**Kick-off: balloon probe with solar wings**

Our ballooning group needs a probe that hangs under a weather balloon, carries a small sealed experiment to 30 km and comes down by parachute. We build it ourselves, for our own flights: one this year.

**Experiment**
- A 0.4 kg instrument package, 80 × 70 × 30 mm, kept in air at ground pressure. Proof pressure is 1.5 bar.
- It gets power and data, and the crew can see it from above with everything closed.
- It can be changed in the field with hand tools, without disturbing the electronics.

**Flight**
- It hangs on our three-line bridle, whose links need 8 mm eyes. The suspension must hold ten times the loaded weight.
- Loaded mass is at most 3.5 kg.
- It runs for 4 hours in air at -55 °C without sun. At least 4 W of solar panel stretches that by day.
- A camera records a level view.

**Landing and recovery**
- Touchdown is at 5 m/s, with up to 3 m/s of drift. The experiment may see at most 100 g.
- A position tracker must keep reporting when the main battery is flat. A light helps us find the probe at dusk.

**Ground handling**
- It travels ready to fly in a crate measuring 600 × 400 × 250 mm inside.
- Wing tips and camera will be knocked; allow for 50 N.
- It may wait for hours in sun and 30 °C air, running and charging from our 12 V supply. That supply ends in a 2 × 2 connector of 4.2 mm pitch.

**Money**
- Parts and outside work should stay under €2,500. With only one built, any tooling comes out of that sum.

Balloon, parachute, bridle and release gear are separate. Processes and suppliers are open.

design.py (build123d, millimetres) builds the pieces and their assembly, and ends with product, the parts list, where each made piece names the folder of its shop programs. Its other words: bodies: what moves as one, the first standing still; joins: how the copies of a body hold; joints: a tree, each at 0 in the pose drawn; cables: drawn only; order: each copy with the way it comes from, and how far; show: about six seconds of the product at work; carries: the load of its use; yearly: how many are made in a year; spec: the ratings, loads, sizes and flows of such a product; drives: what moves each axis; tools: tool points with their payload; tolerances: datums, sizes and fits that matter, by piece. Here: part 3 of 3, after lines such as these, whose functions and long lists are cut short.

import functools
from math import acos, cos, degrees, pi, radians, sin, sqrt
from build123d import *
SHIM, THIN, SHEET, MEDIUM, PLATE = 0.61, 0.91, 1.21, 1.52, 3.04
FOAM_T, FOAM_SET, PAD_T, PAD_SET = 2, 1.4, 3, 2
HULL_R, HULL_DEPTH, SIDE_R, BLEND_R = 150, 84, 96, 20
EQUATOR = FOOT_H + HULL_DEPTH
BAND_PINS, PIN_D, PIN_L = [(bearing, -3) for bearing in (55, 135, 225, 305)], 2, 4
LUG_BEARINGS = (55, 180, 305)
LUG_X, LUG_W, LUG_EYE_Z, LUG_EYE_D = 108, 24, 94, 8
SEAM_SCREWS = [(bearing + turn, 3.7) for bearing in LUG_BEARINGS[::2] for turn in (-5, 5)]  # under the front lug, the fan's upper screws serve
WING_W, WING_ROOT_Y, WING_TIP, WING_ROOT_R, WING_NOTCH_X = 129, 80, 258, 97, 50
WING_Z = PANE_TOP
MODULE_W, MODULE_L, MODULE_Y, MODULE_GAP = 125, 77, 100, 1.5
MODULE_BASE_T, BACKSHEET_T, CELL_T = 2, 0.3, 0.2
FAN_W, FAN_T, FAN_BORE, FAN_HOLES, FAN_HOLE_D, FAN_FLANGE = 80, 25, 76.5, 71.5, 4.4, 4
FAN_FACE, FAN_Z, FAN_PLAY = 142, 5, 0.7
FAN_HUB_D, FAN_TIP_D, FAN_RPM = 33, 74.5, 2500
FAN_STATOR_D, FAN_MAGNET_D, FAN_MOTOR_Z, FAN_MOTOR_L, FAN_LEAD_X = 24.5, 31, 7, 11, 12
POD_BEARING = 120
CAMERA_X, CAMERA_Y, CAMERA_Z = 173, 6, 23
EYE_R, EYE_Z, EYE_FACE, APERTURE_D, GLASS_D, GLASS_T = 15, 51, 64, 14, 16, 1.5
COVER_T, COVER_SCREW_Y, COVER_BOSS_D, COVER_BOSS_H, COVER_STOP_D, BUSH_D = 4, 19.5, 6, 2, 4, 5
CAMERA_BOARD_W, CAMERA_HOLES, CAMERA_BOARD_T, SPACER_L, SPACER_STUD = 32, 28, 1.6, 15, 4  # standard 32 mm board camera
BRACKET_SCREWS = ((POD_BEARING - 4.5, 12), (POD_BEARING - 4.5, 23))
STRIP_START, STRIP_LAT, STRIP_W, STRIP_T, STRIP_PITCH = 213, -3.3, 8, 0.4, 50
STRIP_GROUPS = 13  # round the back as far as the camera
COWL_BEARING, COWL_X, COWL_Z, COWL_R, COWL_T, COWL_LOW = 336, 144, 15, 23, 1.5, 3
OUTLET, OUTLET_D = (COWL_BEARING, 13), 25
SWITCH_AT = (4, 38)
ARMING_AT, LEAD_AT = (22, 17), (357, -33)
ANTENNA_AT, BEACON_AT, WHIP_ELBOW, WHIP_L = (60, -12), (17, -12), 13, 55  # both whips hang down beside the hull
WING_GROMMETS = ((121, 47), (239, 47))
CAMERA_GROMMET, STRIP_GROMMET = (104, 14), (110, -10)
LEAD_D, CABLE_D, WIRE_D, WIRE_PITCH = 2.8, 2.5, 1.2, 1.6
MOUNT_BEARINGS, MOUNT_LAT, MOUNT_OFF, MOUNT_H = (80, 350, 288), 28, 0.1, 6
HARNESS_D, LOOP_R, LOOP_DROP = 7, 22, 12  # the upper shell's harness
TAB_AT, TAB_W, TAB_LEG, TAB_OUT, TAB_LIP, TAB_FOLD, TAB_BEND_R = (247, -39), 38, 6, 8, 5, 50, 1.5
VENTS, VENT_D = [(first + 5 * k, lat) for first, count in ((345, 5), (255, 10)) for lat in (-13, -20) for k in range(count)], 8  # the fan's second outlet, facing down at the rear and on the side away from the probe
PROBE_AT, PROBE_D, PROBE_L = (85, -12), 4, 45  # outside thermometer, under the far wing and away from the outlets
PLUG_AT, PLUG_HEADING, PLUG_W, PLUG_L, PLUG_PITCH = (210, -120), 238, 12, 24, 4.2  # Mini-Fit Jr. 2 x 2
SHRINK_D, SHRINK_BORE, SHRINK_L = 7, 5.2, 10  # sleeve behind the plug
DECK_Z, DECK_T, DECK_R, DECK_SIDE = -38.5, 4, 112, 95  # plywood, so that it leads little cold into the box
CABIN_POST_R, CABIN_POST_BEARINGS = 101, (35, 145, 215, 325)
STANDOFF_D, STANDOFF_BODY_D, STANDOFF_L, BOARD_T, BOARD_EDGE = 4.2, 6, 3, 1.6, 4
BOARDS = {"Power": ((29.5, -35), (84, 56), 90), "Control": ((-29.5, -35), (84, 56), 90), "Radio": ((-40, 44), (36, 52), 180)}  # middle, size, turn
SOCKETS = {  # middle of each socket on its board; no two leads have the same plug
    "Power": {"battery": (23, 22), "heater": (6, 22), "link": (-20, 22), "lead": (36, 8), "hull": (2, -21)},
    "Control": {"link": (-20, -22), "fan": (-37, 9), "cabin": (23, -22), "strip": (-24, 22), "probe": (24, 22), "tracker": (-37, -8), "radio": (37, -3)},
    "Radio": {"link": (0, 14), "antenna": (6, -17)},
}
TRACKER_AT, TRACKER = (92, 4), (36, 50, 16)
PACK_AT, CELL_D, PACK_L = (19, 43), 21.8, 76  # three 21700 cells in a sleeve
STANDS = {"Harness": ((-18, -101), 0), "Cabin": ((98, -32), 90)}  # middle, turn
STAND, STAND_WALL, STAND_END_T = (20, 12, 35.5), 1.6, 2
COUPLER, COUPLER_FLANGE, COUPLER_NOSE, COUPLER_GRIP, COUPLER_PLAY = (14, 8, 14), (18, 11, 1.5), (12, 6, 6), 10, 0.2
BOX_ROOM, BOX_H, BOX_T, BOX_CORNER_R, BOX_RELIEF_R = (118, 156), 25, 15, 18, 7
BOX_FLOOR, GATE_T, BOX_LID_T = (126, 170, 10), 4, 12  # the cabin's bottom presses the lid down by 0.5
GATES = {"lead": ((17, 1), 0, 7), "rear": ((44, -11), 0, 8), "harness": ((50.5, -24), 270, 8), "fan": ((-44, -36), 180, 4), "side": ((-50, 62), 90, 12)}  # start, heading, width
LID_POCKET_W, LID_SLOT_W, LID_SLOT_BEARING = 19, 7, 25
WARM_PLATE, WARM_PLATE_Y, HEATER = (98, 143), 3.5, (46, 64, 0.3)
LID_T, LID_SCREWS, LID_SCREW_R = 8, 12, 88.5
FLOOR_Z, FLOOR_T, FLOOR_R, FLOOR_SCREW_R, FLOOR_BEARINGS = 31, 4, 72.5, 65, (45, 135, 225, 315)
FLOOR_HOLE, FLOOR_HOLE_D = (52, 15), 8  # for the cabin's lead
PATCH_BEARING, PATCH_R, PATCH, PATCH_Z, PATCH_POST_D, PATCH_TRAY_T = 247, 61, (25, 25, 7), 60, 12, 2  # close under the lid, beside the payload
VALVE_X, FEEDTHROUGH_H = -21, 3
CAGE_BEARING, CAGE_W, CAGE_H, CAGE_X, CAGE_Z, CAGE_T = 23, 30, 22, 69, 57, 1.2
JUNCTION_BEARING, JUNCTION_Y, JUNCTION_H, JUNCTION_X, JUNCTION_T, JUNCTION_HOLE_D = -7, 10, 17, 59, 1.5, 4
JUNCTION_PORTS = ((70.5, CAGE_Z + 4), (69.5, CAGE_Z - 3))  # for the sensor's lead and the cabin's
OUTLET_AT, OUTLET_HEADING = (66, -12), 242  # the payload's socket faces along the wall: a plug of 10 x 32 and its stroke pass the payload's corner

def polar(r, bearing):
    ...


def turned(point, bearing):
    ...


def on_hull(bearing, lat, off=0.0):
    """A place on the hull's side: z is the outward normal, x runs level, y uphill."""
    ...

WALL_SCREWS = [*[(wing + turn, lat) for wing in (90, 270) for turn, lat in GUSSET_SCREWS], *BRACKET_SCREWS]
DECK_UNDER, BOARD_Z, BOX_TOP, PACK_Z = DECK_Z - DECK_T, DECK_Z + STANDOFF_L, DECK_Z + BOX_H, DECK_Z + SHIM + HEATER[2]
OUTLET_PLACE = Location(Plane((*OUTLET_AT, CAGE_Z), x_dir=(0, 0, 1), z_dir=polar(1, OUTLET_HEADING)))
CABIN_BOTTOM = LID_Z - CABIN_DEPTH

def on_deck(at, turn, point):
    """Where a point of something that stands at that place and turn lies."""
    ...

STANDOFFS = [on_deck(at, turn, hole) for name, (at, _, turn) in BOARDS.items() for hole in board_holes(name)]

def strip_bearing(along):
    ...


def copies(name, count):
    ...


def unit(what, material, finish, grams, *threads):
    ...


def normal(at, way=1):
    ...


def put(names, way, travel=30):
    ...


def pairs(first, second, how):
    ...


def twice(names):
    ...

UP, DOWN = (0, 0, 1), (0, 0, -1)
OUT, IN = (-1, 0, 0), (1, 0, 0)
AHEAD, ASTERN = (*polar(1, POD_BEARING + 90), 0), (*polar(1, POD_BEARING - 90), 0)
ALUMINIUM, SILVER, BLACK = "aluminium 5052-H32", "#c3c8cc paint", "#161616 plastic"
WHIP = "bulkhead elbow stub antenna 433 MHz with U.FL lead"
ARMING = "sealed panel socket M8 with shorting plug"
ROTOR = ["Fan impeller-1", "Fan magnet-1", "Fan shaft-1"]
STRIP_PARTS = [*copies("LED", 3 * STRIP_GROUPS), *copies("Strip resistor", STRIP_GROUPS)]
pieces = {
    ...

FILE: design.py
    "Gland nut": unit("gland lock nut M12 x 1.5", "PA6", "grey plastic", 1, (False, 12, 1.5, 0, 3)),
    "Relief valve": unit("relief valve M6 with O-ring, 1.1 bar, venting through its stud", "aluminium 6061-T6", "aluminium", 5, (True, 6, 1, 0, -6)),
    "Valve nut": unit("thin nut M6", "stainless steel 304", "steel", 1.5, (False, 6, 1, 0, 3.2)),
    "Main switch": unit("latching push switch M12 with a sunk button, IP67, 24 V 3 A", "stainless steel 304", "chrome", 9, (True, 12, 0.75, 0, -12)),
    "Switch nut": unit("panel nut M12 x 0.75", "brass C360", "nickel", 1, (False, 12, 0.75, 0, 2)),
    "Arming socket": unit(ARMING, "brass C360", "nickel", 6, (True, 8, 0.5, 0, -12)),
    "Arming plug": unit(ARMING, "PA6", "#c0281e plastic", 3),
    "Arming nut": unit("panel nut M8 x 0.5", "brass C360", "nickel", 1, (False, 8, 0.5, 0, 2.5)),
    "Radio whip": unit(WHIP, "TPU", BLACK, 9, (True, 6, 0.75, 0, -10)),
    "Beacon whip": unit(WHIP, "TPU", BLACK, 9, (True, 6, 0.75, 0, -10)),
    "Whip nut": unit("panel nut M6 x 0.75", "brass C360", "brass", 0.5, (False, 6, 0.75, 0, 2)),
    "Wing grommet": unit("sealing grommet for a 7 mm hole and two 1.2 mm wires", "silicone", "black rubber", 0.3),
    "Grommet": unit("sealing grommet for a 7 mm hole and a 2.5 mm cable", "silicone", "black rubber", 0.3),
    "Guard grommet": unit("grommet for a 7 mm hole", "silicone", "black rubber", 0.3),
    "Harness mount": unit("self-adhesive tie base 10 mm with its tie", "PA6", BLACK, 0.3),
    "Cable tie": unit("cable tie 2.5 x 100, trimmed", "PA6", BLACK, 0.1),
    "Lead plug": unit("Mini-Fit Jr. plug 2 x 2, 4.2 mm pitch", "PA6", "#c2a878 plastic", 3),
    "Lead sleeve": unit("heat-shrink sleeve 10 mm long", "HDPE", BLACK, 0.2),
}

BACKINGS = ["Lug backing-1", "Fan stay-1", "Lug backing-2"]

joins = [
    *pairs(["Joint band-1", "Fan seat-1"], "Lower shell-1", "glue"),
    *[join for sheet in ("Lower shell-1", "Joint band-1") for join in pairs(copies("Band pin", 4), sheet, "press")],
    ["Seam gasket-1", "Joint band-1", "glue"],

    *pairs([*copies("Cushion", 4), *copies("Lower bumper", 4), *copies("Foot", 4), "Low tab-1", "LED strip-1", "Strip seal-1"], "Lower shell-1", "glue"),
    *pairs(copies("Lower bumper", 4), "Joint band-1", "glue"),
    *pairs(["Window bed-1", "Window rim-1", "Outlet cowl-1", *BACKINGS, *copies("Wing gusset", 2), *copies("Harness mount", 3), *copies("Upper bumper", 4)], "Upper shell-1", "glue"),
    *pairs(["Window bed-1", "Sealant bead-1"], "Window-1", "glue"),
    *pairs([*copies("Lug seal", 3), *copies("Root blend", 2)], "Window rim-1", "glue"),
    *pairs(STRIP_PARTS, "LED strip-1", "solder"),  # by the strip's maker
    ["Camera lens-1", "Camera sensor board-1", "glue"],
    ["Arming plug-1", "Arming socket-1", "press"],  # plugged in by hand, and kept by its coupling nut
    ["Outlet mesh-1", "Outlet cowl-1", "glue"],
    *pairs(["Camera glass-1", "Camera breather-1", "Camera gasket-1"], "Camera housing-1", "glue"),
    ["Desiccant-1", "Camera cover-1", "glue"],
    ["Camera bush-1", "Camera cover-1", "press"],
    *[["Deck-1", cushion, "rests"] for cushion in copies("Cushion", 4)],
    *pairs(["Box floor-1", "Box wall-1", "Warm plate-1", *copies("Socket stand", 2)], "Deck-1", "glue"),
    ["Battery heater-1", "Warm plate-1", "glue"],
    ["Box lid-1", "Gate plate-1", "glue"],
    ["Gate plate-1", "Box wall-1", "rests"],
    *[join for strap in ("Battery strap-1", "Battery cross strap-1") for join in pairs(["Deck-1", "Battery-1"], strap, "tie")],
    *pairs([f"{name} socket-1" for name in STANDS], copies("Socket stand", 2), "glue"),
    *[[f"{name} plug-1", f"{name} socket-1", "snap"] for name in STANDS],
    *pairs(copies("Standoff", len(STANDOFFS)), "Deck-1", "press"),  # their knurls bite into the plywood
    *pairs(["Payload strap-1", "Cross strap-1"], "Cabin floor-1", "tie"),
    ["GPS tracker-1", "Deck-1", "glue"],  # double-sided foam tape
    ["GPS antenna-1", "Patch post-1", "glue"],  # double-sided foam tape
    ["Patch post-1", "Cabin floor-1", "glue"],
    ["Cabin sensor-1", "Sensor cage-1", "glue"],
    *pairs(["Sensor cage-1", "Junction box-1", *copies("Floor block", 4)], "Cabin-1", "glue"),
    *pairs(copies("Module base", 4), twice(copies("Wing plate", 2)), "glue"),
    # Self-clinching: the sheet flows into a groove under each head
    *pairs(copies("Wing stud", 8), twice(twice(copies("Wing plate", 2))), "press"),
    *pairs(copies("Seam nut", 4), "Joint band-1", "press"),
    # Heat-set: the nylon melts round the inserts' knurls
    *pairs(copies("Lug insert", 6), twice(BACKINGS), "press"),
    *pairs(copies("Wall insert", 6), twice([*copies("Wing gusset", 2), "Camera bracket-1"]), "press"),
    *pairs(copies("Stay insert", 2), "Fan stay-1", "press"),
    *pairs(copies("Post insert", 8), twice(copies("Cabin post", 4)), "press"),
    *pairs(copies("Housing insert", 2), "Camera housing-1", "press"),
    *pairs(copies("Visor insert", 2), ["Camera housing-1", "Camera bracket-1"], "press"),
    *pairs([*copies("Cover insert", 2), *copies("Spacer insert", 2)], "Camera cover-1", "press"),
    *pairs(copies("Floor insert", 4), copies("Floor block", 4), "press"),
]


def group(name, first, *steps):
    return {"group": name, "steps": [{"put": [first]}, *steps]}


def in_place(names, how):
    return {"put": names, "in_place": how}


def each(name, places, way=1, first=1):
    """Copies that go square into the hull's wall, from outside (1) or inside (-1)."""
    return [put(f"{name}-{n}", normal(at, way)) for n, at in enumerate(places, first)]


def bumpers(name):
    """Each goes against the wall from the hull's middle."""
    return [put(f"{name}-{n}", (*polar(-1, bearing), 0)) for n, bearing in enumerate(CABIN_POST_BEARINGS, 1)]


def lug_group(k):
    two, side = lambda name: copies(name, 6)[2 * k:2 * k + 2], Vector(polar(1, LUG_BEARINGS[k] + 90))
    stay_inserts = [put(copies("Stay insert", 2), OUT)] if BACKINGS[k] == "Fan stay-1" else []
    return group(f"lug {k + 1}", BACKINGS[k], put(two("Lug insert"), -side), *stay_inserts, put(f"Lug-{k + 1}", UP), put(two("Lug bolt"), side))


def wing_groups(k):
    four = lambda name: copies(name, 8)[4 * k:4 * k + 4]
    return [
        group(f"wing plate {k + 1}", f"Wing plate-{k + 1}", put(four("Wing stud"), UP)),
        group(f"wing {k + 1}", f"Wing gusset-{k + 1}", *each("Wall insert", WALL_SCREWS[2 * k:2 * k + 2], -1, 2 * k + 1), put(f"@wing plate {k + 1}", UP), put(four("Wing nut"), DOWN),
              *[put([f"Module {part}-{n}" for part in ("base", "backsheet", "cells")], UP) for n in (2 * k + 1, 2 * k + 2)])]


JUNCTION_WAY, OUTLET_WAY = (Vector(polar(1, JUNCTION_BEARING + turn)) for turn in (0, OUTLET_HEADING))

order = [
    # Lower shell
    {"put": ["Lower shell-1"]},
    put(copies("Foot", 4), DOWN), put(copies("Cushion", 4), UP, 90),
    group("guard", "Fan guard-1", put("Guard grommet-1", IN)),
    group("fan", "Fan seat-1", put("Fan gasket-1", OUT), put(["Fan frame-1", "Fan driver board-1", "Fan stator-1", *copies("Fan bearing", 2), *ROTOR], OUT),
          put("Finger guard-1", OUT), put(copies("Fan screw", 2), OUT, 45), put("@guard", IN), put(copies("Fan nut", 2), IN)),
    put("@fan", UP, 60),
    # When the band's bond has cured, each pair of pilots is drilled out and reamed 2 H7 through both walls, with the fan taped over; burrs and chips come out, then the pin goes in
    group("band", "Joint band-1", *each("Seam nut", SEAM_SCREWS, -1)), put("@band", UP, 60), *each("Band pin", BAND_PINS), put("Seam gasket-1", UP, 50), *bumpers("Lower bumper"),
    put(["LED strip-1", *STRIP_PARTS], DOWN, 90),  # peeled and wrapped round
    in_place(["Strip seal-1"], "poured"),
    put("Lead gland-1", normal(LEAD_AT)), put("Gland nut-1", normal(LEAD_AT, -1)),
    put("Radio whip-1", normal(ANTENNA_AT)), put("Beacon whip-1", normal(BEACON_AT)), *each("Whip nut", (ANTENNA_AT, BEACON_AT), -1),
    put("Outside probe-1", normal(PROBE_AT)), put("Probe nut-1", normal(PROBE_AT, -1)),
    put("Low tab-1", normal(TAB_AT)), put("Grommet-2", normal(STRIP_GROMMET)), in_place(["Cable tie-4"], "tied"),
    # Deck and warm box; the straps are threaded before the box's floor is glued on, and the leads are plugged in from above before its lid goes on
    *[group(f"post {n}", f"Cabin post-{n}", put(f"Post insert-{2 * n - 1}", DOWN), put(f"Post insert-{2 * n}", UP)) for n in (1, 2, 3, 4)],
    *[group(f"stand {n}", f"Socket stand-{n}", put(f"{name} socket-1", UP)) for n, name in enumerate(STANDS, 1)],
    group("chassis", "Deck-1", put(copies("Standoff", len(STANDOFFS)), UP), put("Warm plate-1", UP), put("Battery heater-1", UP),
          put(["Power board-1", "Control board-1", "Radio board-1"], UP), put(copies("Board screw", len(STANDOFFS)), UP),
          put("Battery-1", UP), in_place(["Battery strap-1"], "tied"), in_place(["Battery cross strap-1"], "tied"), put("Box floor-1", DOWN), put("Box wall-1", UP),
          put("GPS tracker-1", UP), put("@stand 1", UP), put("@stand 2", UP), *[put(f"@post {n}", UP, 50) for n in (1, 2, 3, 4)], put(copies("Deck screw", 4), DOWN)),
    put("@chassis", UP, 100),
    group("box lid", "Box lid-1", put("Gate plate-1", DOWN)), put("@box lid", UP, 100),
    # Cabin; the floor sets its own blocks out for gluing
    *[group(f"floor block {n}", f"Floor block-{n}", put(f"Floor insert-{n}", UP)) for n in (1, 2, 3, 4)],
    group("floor", "Cabin floor-1", *[put(f"@floor block {n}", DOWN) for n in (1, 2, 3, 4)], put(copies("Floor screw", 4), UP),
          put("Patch post-1", UP), put("GPS antenna-1", UP), in_place(["Payload strap-1"], "tied"), in_place(["Cross strap-1"], "tied")),
    group("cage", "Sensor cage-1", put("Cabin sensor-1", Vector(polar(1, CAGE_BEARING)))),
    group("junction", "Junction box-1", {"put": ["Payload socket-1"], "path": [tuple(OUTLET_WAY * -10), tuple(JUNCTION_WAY * 30)]}, put("Socket nut-1", OUTLET_WAY)),
    group("cabin", "Cabin-1", put("Feedthrough-1", DOWN), put("Feedthrough nut-1", UP, 80), put("Relief valve-1", UP, 80), put("Valve nut-1", DOWN),
          put("@floor", UP, 60), put("@cage", UP), put("@junction", UP), put("Clamp ring-1", DOWN, 100)),
    put("@cabin", UP, 100), put(copies("Ring screw", 4), UP), put("Cabin plug-1", UP, 80),  # and the patch antenna's lead goes into the tracker
    # The payload is strapped in and plugged in now
    group("lid", "Cabin lid-1", put("Lid O-ring-1", DOWN)), put("@lid", UP), put("Lid ring-1", UP), put(copies("Lid screw", LID_SCREWS), UP),
    # Upper shell
    *[lug_group(k) for k in range(3)], *wing_groups(0), *wing_groups(1),
    group("cowl", "Outlet cowl-1", put("Outlet mesh-1", DOWN)),
    group("camera front", "Camera housing-1", put(copies("Housing insert", 2), ASTERN), put("Visor insert-1", UP), put("Camera glass-1", ASTERN, 70), put("Camera gasket-1", ASTERN),
          put("Camera breather-1", DOWN)),
    group("camera", "Camera cover-1", put(copies("Cover insert", 2), ASTERN), put(copies("Spacer insert", 2), AHEAD), put(["Camera bush-1", "Desiccant-1"], AHEAD), put(copies("Camera spacer", 2), AHEAD),
          put("Camera power board-1", AHEAD), put(copies("Camera spacer", 4)[2:], AHEAD), put(["Camera sensor board-1", "Camera lens-1"], AHEAD), put(copies("Sensor screw", 2), AHEAD),
          put("@camera front", AHEAD, 70), put(copies("Cover screw", 2), ASTERN)),
    group("pod", "Camera bracket-1", *each("Wall insert", BRACKET_SCREWS, -1, 5), put("Visor insert-2", UP),
          put("@camera", AHEAD, 40), put(copies("Camera screw", 2), ASTERN), put("Visor-1", UP), put(copies("Visor screw", 2), UP)),
    group("top", "Upper shell-1", *[put(f"@lug {k + 1}", DOWN, 120) for k in range(3)],
          put("Window bed-1", UP), put("Window-1", UP), put("Window rim-1", UP, 50), in_place(["Sealant bead-1", *copies("Lug seal", 3)], "poured"),
          *each("Wing grommet", WING_GROMMETS), put("Grommet-1", normal(CAMERA_GROMMET)), put("@cowl", normal(OUTLET)),
          put("Main switch-1", normal(SWITCH_AT)), put("Switch nut-1", normal(SWITCH_AT, -1)),
          put(["Arming socket-1", "Arming plug-1"], normal(ARMING_AT)), put("Arming nut-1", normal(ARMING_AT, -1)),
          put("@pod", normal((POD_BEARING, 15))), put("@wing 1", UP, 60), put("@wing 2", UP, 60), *each("Wall screw", WALL_SCREWS, -1),
          in_place(copies("Root blend", 2), "poured"), in_place(copies("Cable tie", 3), "tied"), *each("Harness mount", [(bearing, MOUNT_LAT) for bearing in MOUNT_BEARINGS], -1),
          *bumpers("Upper bumper")),
    put("Harness plug-1", UP), put("@top", UP, 100), *each("Seam screw", SEAM_SCREWS), put(copies("Fan screw", 4)[2:], OUT, 45), put("Lead plug-1", UP), put("Lead sleeve-1", UP),
]


def headed(points):
    """Each point is a place, or a place and a heading; the missing headings follow from the neighbours."""
    points = [p if len(p) == 2 else (p, None) for p in points]
    places = [Vector(place) for place, _ in points]
    ways = [Vector(way) if way else (places[k + 1] - places[k]).normalized() + (places[k] - places[k - 1]).normalized() for k, (_, way) in enumerate(points)]
    return [(place, way.normalized()) for place, way in zip(places, ways)]


def run(diameter, finish, *points):
    """A cable through points about the hull's centre."""
    return {"d": diameter, "finish": finish, "through": [["hull", tuple(place + Vector(0, 0, EQUATOR)), tuple(way)] for place, way in headed(points)]}


def lane(points, reach, turn=0, toward=UP):
    """The same way, moved aside by reach, for one of several leads that run side by side."""
    points, moved = headed(points), []
    aside, last = Vector(toward), points[0][1]
    for place, way in points:
        aside -= (last + way) * aside.dot(way) / (1 + last.dot(way))
        aside, last = aside.normalized(), way
        moved.append((tuple(place + aside.rotate(Axis((0, 0, 0), way), turn) * reach), tuple(way)))
    return moved


def socket(board, name, way):
    """Up out of a board's socket, or down into it."""
    x, y = on_deck(*BOARDS[board][::2], SOCKETS[board][name])
    return [((x, y, BOARD_Z + BOARD_T + rise), way) for rise in ((0, 10) if way == UP else (10, 0))]


def across(at, *offsets):
    """Square through the hull's wall, from the first offset toward the last."""
    way = normal(at, 1 if offsets[-1] > offsets[0] else -1)
    return [(tuple(on_hull(*at, off).position), way) for off in offsets]


def about(bearing, x, y, z):
    return (*turned((x, y), bearing), z)


def gate(name, aside=0):
    """Out over the warm box's wall."""
    start, heading, _ = GATES[name]
    room, side = BOX_ROOM[heading // 90 % 2] / 2, turned(start, -heading)[1] + aside
    return [(about(heading, reach, side, GATE_Z), (*polar(1, heading), 0)) for reach in (room, room + BOX_T)]


def into_socket(name):
    """Along a stand's tunnel, and up into its socket."""
    at, turn = STANDS[name]
    bottom = DECK_Z + STAND[2] - COUPLER[2] / 2
    return [((*on_deck(at, turn, (BEND_R, 0)), bottom - BEND_R), (*polar(-1, turn), 0)), ((*at, bottom), UP)]


def into_plug(name):
    return (*STANDS[name][0], DECK_Z + STAND[2] + COUPLER[2] / 2 + COUPLER_GRIP), DOWN


def into_tracker(x, y):
    return (*on_deck(TRACKER_AT, 0, (x, y)), DECK_Z + TRACKER[2]), DOWN


def in_junction(port, aside):
    """From a way out of the junction box to the back of the payload's socket."""
    (x, z), way = JUNCTION_PORTS[port], about(JUNCTION_BEARING, 0, -1, 0)
    return [(about(JUNCTION_BEARING, *place), way) for place in ((x, JUNCTION_Y, z), (OUTLET_PLACE * Pos(aside, 0, -10)).position)]


def backward(points):
    return [(tuple(place), tuple(-way)) for place, way in reversed(headed(points))]


def along_wall(bearing):
    return tuple(on_hull(bearing, MOUNT_LAT, -THIN - MOUNT_OFF - MOUNT_H).position), (*polar(1, bearing - 90), 0)


def service_loop(x, y, z):
    """One spare turn about that middle, so that the upper shell lifts 150 mm and can be unplugged."""
    return [((*tuple(Vector(x, y) + Vector(polar(LOOP_R, 270 - 90 * k)))[:2], z - LOOP_DROP * k / 4), (*polar(2 * pi * LOOP_R, 180 - 90 * k), -LOOP_DROP)) for k in range(6)]


BEND_R, GATE_Z, RUN_Z = 9, BOX_TOP + GATE_T / 2, BOX_TOP - 3
HARNESS_BEARINGS = (80, 57, 35, 12, 350, 335, 315, 288)
HARNESS = [*[along_wall(bearing) for bearing in HARNESS_BEARINGS], *service_loop(4, -111, 39), into_plug("Harness")]


def harness(diameter, turn, bearing):
    """One lead's lane in the upper shell's harness, from the bearing where it joins."""
    return lane(HARNESS, (HARNESS_D - diameter) / 2 - 0.05, turn)[HARNESS_BEARINGS.index(bearing):]


def wing_cables(side, grommet, inside, joins_at, turn, root_finish, tip_finish, tip_loop):
    """Both modules of a wing in series: a lead from the root, a link at the rear edge, and a lead back from the tip. Inside, both hang in a drip loop."""
    edge, z, middle, tip = MODULE_W / 2, WING_Z + SHEET + MODULE_BASE_T / 2, MODULE_Y + MODULE_L + MODULE_GAP / 2, MODULE_Y + 2 * MODULE_L - 3
    way_in = [*across(grommet, 3, -9), *inside, along_wall(joins_at)]
    root, back = ([*lane(way_in, k * side * WIRE_PITCH / 2, toward=Plane(on_hull(*grommet)).x_dir)[:-1], *harness(WIRE_D, turn + k * side * 13, joins_at)] for k in (1, -1))
    return [
        run(WIRE_D, root_finish, ((-edge, side * (MODULE_Y + 3), z), OUT), (-edge - 9, side * (MODULE_Y + 7), z - 5), *root),
        run(WIRE_D, GREEN, ((edge, side * (middle - 5), z), IN), ((edge + 4, side * (middle - 5), z), IN), ((edge + 9, side * middle, z), (0, side, 0)),
            ((edge + 4, side * (middle + 5), z), OUT), ((edge, side * (middle + 5), z), OUT)),
        run(WIRE_D, tip_finish, ((-edge, side * tip, z), OUT), *tip_loop, ((4 - edge, side * (middle + 25), WING_Z - 1), (0, -side, 0)),
            ((4 - edge, side * (MODULE_Y + 30), WING_Z - 1), (0, -side, 0)), *back)]


RED, GREEN, YELLOW, GREY, DARK = "#c0392b plastic", "#1f9a72 plastic", "#f0c419 plastic", "#77787c plastic", "black rubber"
PLUG_WAY = (*polar(1, PLUG_HEADING), 0)
NEAR, FAR = (0, -1, 0), (0, 1, 0)
GROUND_LEAD = [*socket("Power", "lead", UP), ((32, 1, GATE_Z), IN), *gate("lead"), ((108, -3, -4), IN), ((121, -6, -17), DOWN), ((121, -6.3, -38), DOWN), *across(LEAD_AT, -11, 24),
               (176, -16, -75), (197, -40, -78), (212, -72, -78), (216, -86, -79), (217, -99, -81),
               *[((*on_deck(PLUG_AT, PLUG_HEADING, (x, 0)), PLUG_W / 2 - EQUATOR), PLUG_WAY) for x in (-SHRINK_L, 0)]]
GROUND_TWIST = (0, 0, 0, 0, 0, 0, 45, 90, 90, 90, 90, 120, 180, 225, 270, 270, 270)  # at each of its points
BATTERY_LEAD = [((7.5, PACK_AT[1] - 1.5 * CELL_D, PACK_Z + CELL_D / 2), NEAR), ((7.5, -5, -18), NEAR), *socket("Power", "battery", DOWN)]
HARNESS_TAIL = [*socket("Power", "hull", UP), ((50.5, -44, GATE_Z), NEAR), *gate("harness"), ((39, -104, -14), OUT), *into_socket("Harness")]
SLOT_WAY, SLOT_SIDE, SLOT_Z = (*polar(1, LID_SLOT_BEARING), 0), (*polar(1, LID_SLOT_BEARING + 90), 0), BOX_TOP + GATE_T + CABLE_D / 2
FEEDTHROUGH = [*[((0, 0, CABIN_BOTTOM + z), DOWN) for z in (8, -THIN - FEEDTHROUGH_H)], *[(about(LID_SLOT_BEARING, r, 0, SLOT_Z), SLOT_WAY) for r in (7.5, 82)]]

# Rails
#   system, 9 to 13.2 V: from the bus or from the battery, whichever is higher, each through a diode; the main switch, which is the stop, cuts every load but the tracker
#   bus, 13.5 V: boost converter on the power board, from the wings (8 V, 0.27 A each) or the ground lead (12 V, 2.9 A with the charger and every load on at once, 3 A fuse)
#   battery, 10.8 V, 3 A fuse: three 21700 cells, 5 Ah; charged to 97% and held at 10 C (90%) they give 4.3 Ah; 1.5 A with every load on at once
#     in air of -55 C without sun: camera 0.2, payload 0.2, controller and flashing strip 0.05, heater 0.5 on average: 0.95 A, for 4.5 h
#     the fan runs only in air above 10 C, when the heater is off
#   charge, 12.6 V, 0.67 A: charger on the power board, from the bus, with the main switch on or off; its own thermistor input stops it below 0 C and above 45 C
#   5 V, 1 A: regulator on the power board, for the camera
#   3.3 V, 0.5 A: regulator on the control board, for controller, card, sensors and radio
#   tracker: its own cell, transmitter and whip, so that it reports when the battery is flat or off
# Loads and inputs
#   fan, 0.15 A: its own driver board and Hall sensor, switched by Q1 of the control board; three-core lead, with the speed signal
#   LED strip, 0.25 A: Q2 of the control board; two-core lead
#   camera, 0.4 A at 5 V: Q3 of the power board; two cores of the upper shell's harness
#   battery heater, 0.6 A: straight from the main switch through its own thermostat, whatever the controller does; still 5.1 W from a pack at 10 V; four-core lead, with its thermistor
#   payload, 0.2 A at system voltage, and I2C: resettable fuse on the control board; five-core cabin lead, which also serves the cabin sensor
#   outside probe, tracker: inputs of the control board, one lead each; a diode keeps the tracker's output from feeding the board; the arming plug comes by the harness and the power board
# Leads are threaded through the small grommets and the stands before their contacts go into the keyed plugs, which are left undrawn on the boards
# Leads from the hull have slack for the frame's travel, and the cabin's two let it be lifted clear of its posts even when they are plugged in
cables = [
    *[run(1.3, finish, *lane(BATTERY_LEAD, reach)) for finish, reach in ((RED, -1.4), (GREY, 0), (DARK, 1.4))],  # plus, thermistor, minus
    run(2, "#c8552b plastic", ((0, PACK_AT[1] - HEATER[1] / 2, DECK_Z + SHIM + 1), NEAR), (0, -1, -33), (0, -11, -24), ((3, -22, -18), (0.6, -1, 0)), *socket("Power", "heater", DOWN)),
    run(CABLE_D, GREY, *socket("Power", "link", UP), ((0, -55, RUN_Z), OUT), *socket("Control", "link", DOWN)),
    *[run(2.4, finish, *[lane(GROUND_LEAD, reach, turn, FAR)[k] for k, turn in enumerate(GROUND_TWIST)]) for finish, reach in ((YELLOW, -1.3), (DARK, 1.3))],
    *[run(2.6, GREY, *lane(HARNESS_TAIL, reach, toward=IN)) for reach in (-1.4, 1.4)],  # the harness's ten cores, from the power board to their stand
    run(2.6, RED, *across(SWITCH_AT, -22, -25), ((103, -4, 37), NEAR), (114, -30, 38), *harness(2.6, 110, 335)),
    run(2, RED, *across(ARMING_AT, -12, -16), (117, 36, 21), (124, 8, 29), *harness(2, 232, 350)),
    *wing_cables(-1, WING_GROMMETS[1], [(-50, -104, 42), (-22, -139, 24), (24, -140, 24), ((53, -124, 22), (1, 0.6, 0)), ((60, -117, 29), UP)], 288, 180, GREEN, RED, [(-69, -248, 85), (-66, -238, 80)]),
    *wing_cables(1, WING_GROMMETS[0], [(-48, 101, 47), (-30, 116, 33), (-4, 130, 39)], 80, 20, RED, "#c9b9a8 plastic",
                 [(-68, 260, 89), (-67, 273, 72), (-66, 268, 53), (-66, 249, 50), (-66, 233, 68)]),
    run(CABLE_D, DARK, (about(POD_BEARING, CAMERA_X, CAMERA_Y - FOAM_SET + COVER_BOSS_H + SPACER_L, CAMERA_Z), ASTERN), (about(POD_BEARING, CAMERA_X, -24, CAMERA_Z), ASTERN),
        about(POD_BEARING, 167, -41, 26), *across(CAMERA_GROMMET, 8, -9), (-20, 123, 21), (2, 129, 32), *harness(CABLE_D, 297, 80)),
    run(CABLE_D, DARK, *socket("Control", "fan", UP), ((-38.5, -64, RUN_Z), FAR), ((-38.5, -45, RUN_Z), FAR), ((-47, -36, RUN_Z + 1.5), (-1, 0, 0.3)), *gate("fan"),
        ((-86, -24, -6), (0, 1, 0.6)), ((-82, -4, 14), FAR), ((-92, 11, 9), (-1, 0.3, -0.6)), *[((FAN_T - FAN_FACE + x, FAN_LEAD_X, FAN_Z), OUT) for x in (11, -2)]),
    run(CABLE_D, DARK, *socket("Control", "strip", UP), ((-54, -51, RUN_Z), FAR), ((-55.5, -11, RUN_Z), FAR), ((-54, 55, RUN_Z), FAR), *gate("side", 3.5),
        ((-54, 103, -1), UP), ((-52, 113, 10), FAR), ((-48, 122, -2), (0.2, 0, -1)), *across(STRIP_GROMMET, -9, 2),
        (tuple(on_hull(STRIP_GROMMET[0] - 3.5, -6.5, 12).position), (*polar(1, STRIP_GROMMET[0] - 95), 0.6)),
        (tuple(on_hull(strip_bearing(STRIP_GROUPS * STRIP_PITCH - 2), STRIP_LAT, 1.7).position), (*polar(1, STRIP_GROMMET[0] - 120), 0))),
    run(1.5, DARK, *socket("Control", "probe", UP), ((-51, -3, RUN_Z), FAR), ((-50, 55, RUN_Z), FAR), *gate("side"), (-38, 110, 0), (-4, 114, 6), *across(PROBE_AT, -16, -10)),
    run(1.3, GREY, *socket("Radio", "antenna", UP), *gate("side", -4), ((-37, 101, -8), (1, 0, 0.5)), (8, 101, 10), (46, 98, -4), *across(ANTENNA_AT, -17, -10)),
    run(1.3, GREY, *across(BEACON_AT, -10, -14), ((121, 36, -6), (-0.3, -0.2, 1)), ((113, 29, 5), (-1, -1, 0)), ((106, 22, -6), (-0.1, -0.1, -1)), into_tracker(13, 17)),
    run(CABLE_D, GREY, *socket("Control", "radio", UP), *[((x, y, RUN_Z), (-0.5, 1, 0)) for x, y in ((-30, 9), (-36.5, 23))], *socket("Radio", "link", DOWN)),
    run(1.5, GREY, *socket("Control", "tracker", UP), (-14, -68, RUN_Z), (12, -62, RUN_Z), (30, -42, RUN_Z), (36, -21, RUN_Z), ((46, -13, RUN_Z + 1.5), (1, 0, 0.3)), *gate("rear", -2), into_tracker(-11, -21)),
    run(CABLE_D, RED, *socket("Control", "cabin", UP), ((0, -16, RUN_Z + 1.5), (1, -0.4, 0)), ((16, -17, RUN_Z), IN), (40, -10, RUN_Z), *gate("rear", 2), *into_socket("Cabin")),
    run(2, GREY, *[(about(CAGE_BEARING, CAGE_X + 3.5, y, CAGE_Z + 5), about(CAGE_BEARING, 0, -1, 0)) for y in (-8, -CAGE_W / 2)], *in_junction(0, 2)),
    run(CABLE_D, RED, *backward(in_junction(1, -1.5)), (64, 13, 49), ((*FLOOR_HOLE, FLOOR_Z + FLOOR_T / 2), (-0.7, 0, -1)),
        (32, 9, 22), (12, 2, 22), *lane(FEEDTHROUGH, -0.9, toward=SLOT_SIDE), (95, 31, -2), (104, 8, 14), (101, -18, 25), into_plug("Cabin")),
    run(1.3, DARK, *[((*polar(PATCH_R, PATCH_BEARING), z), DOWN) for z in (PATCH_Z, FLOOR_Z)], (-20, -47, 22), (-6, -12, 20), *lane(FEEDTHROUGH, 1.4, toward=SLOT_SIDE),
        (94, 42, -2), (103, 38, 14), (95, 25, 20), (85, 18, 4), into_tracker(-9, 12)),
]

product = {
    "name": "Balloon probe with solar wings",
    "yearly": 1,
    "pieces": pieces,
    "bodies": {"hull": [], "fan rotor": ROTOR},
    "joins": joins,
    "tolerances": {"together": [["Lower shell", "Joint band"]]},  # the band pins' holes
    "joints": [{"name": "fan", "type": "hinge", "on": "hull", "moves": "fan rotor", "at": [FAN_T / 2 - FAN_FACE, 0, EQUATOR + FAN_Z], "axis": OUT}],
    "drives": [{"joint": "fan", "by": ["Fan stator-1", "Fan magnet-1"], "rated": 0.003, "peak": 0.005, "speed": FAN_RPM * 6}],  # 0.8 W at the shaft, from 1.8 W
    "tools": [{"on": "Cabin floor-1", "at": [0, 0, EQUATOR + FLOOR_Z + FLOOR_T], "payload_kg": 0.4}],
    "cables": cables,
    "order": order,
    "carries": [{"on": ["Cabin floor-1"], "newtons": 4}],
    "show": [{"light": True, "seconds": 1}, {"move": {"fan": 360}, "seconds": 1.5}, {"move": {"fan": 3600}, "seconds": 3.5, "steady": True}],
    "spec": {
        "grams": 2700,
        "volts": 10.8, "watts": 10.3, "run_hours": 4, "hot": {"Battery heater-1": 50},
        "flows": [{"of": "air", "in": [2 - FAN_FACE, 0, EQUATOR + FAN_Z + FAN_TIP_D / 2 + 0.5], "out": [*polar(HULL_R + 7, COWL_BEARING), EQUATOR + COWL_LOW + 2], "bore": 3},
                  {"of": "air", "in": [2 - FAN_FACE, 0, EQUATOR + FAN_Z + FAN_TIP_D / 2 + 0.5], "out": tuple((Pos(0, 0, EQUATOR) * on_hull(*VENTS[0], -THIN / 2)).position), "bore": 3}],
        "loads": [{"in": "Cabin-1", "bar": 1.5},  # proof test, with the relief valve blanked
                  {"on": "Cabin floor-1", "newtons": 400, "way": DOWN},  # the payload at 100 g, on landing
                  {"on": "Cabin floor-1", "newtons": 400, "way": (*polar(1, CABIN_POST_BEARINGS[0]), 0)},  # and sideways, with drift
                  {"on": "Wing plate-1", "newtons": 50, "way": DOWN, "at": [0, WING_TIP, EQUATOR + WING_Z]},  # a knock
                  {"on": "Camera housing-1", "newtons": 50, "way": DOWN, "at": about(POD_BEARING, CAMERA_X, CAMERA_Y + EYE_Z, EQUATOR + CAMERA_Z)},  # a knock
                  *[{"on": f"Lug-{k}", "newtons": 111, "way": UP, "at": [*polar(LUG_X, bearing), EQUATOR + LUG_EYE_Z]} for k, bearing in enumerate(LUG_BEARINGS, 1)]],  # ten times the loaded weight
    },
}
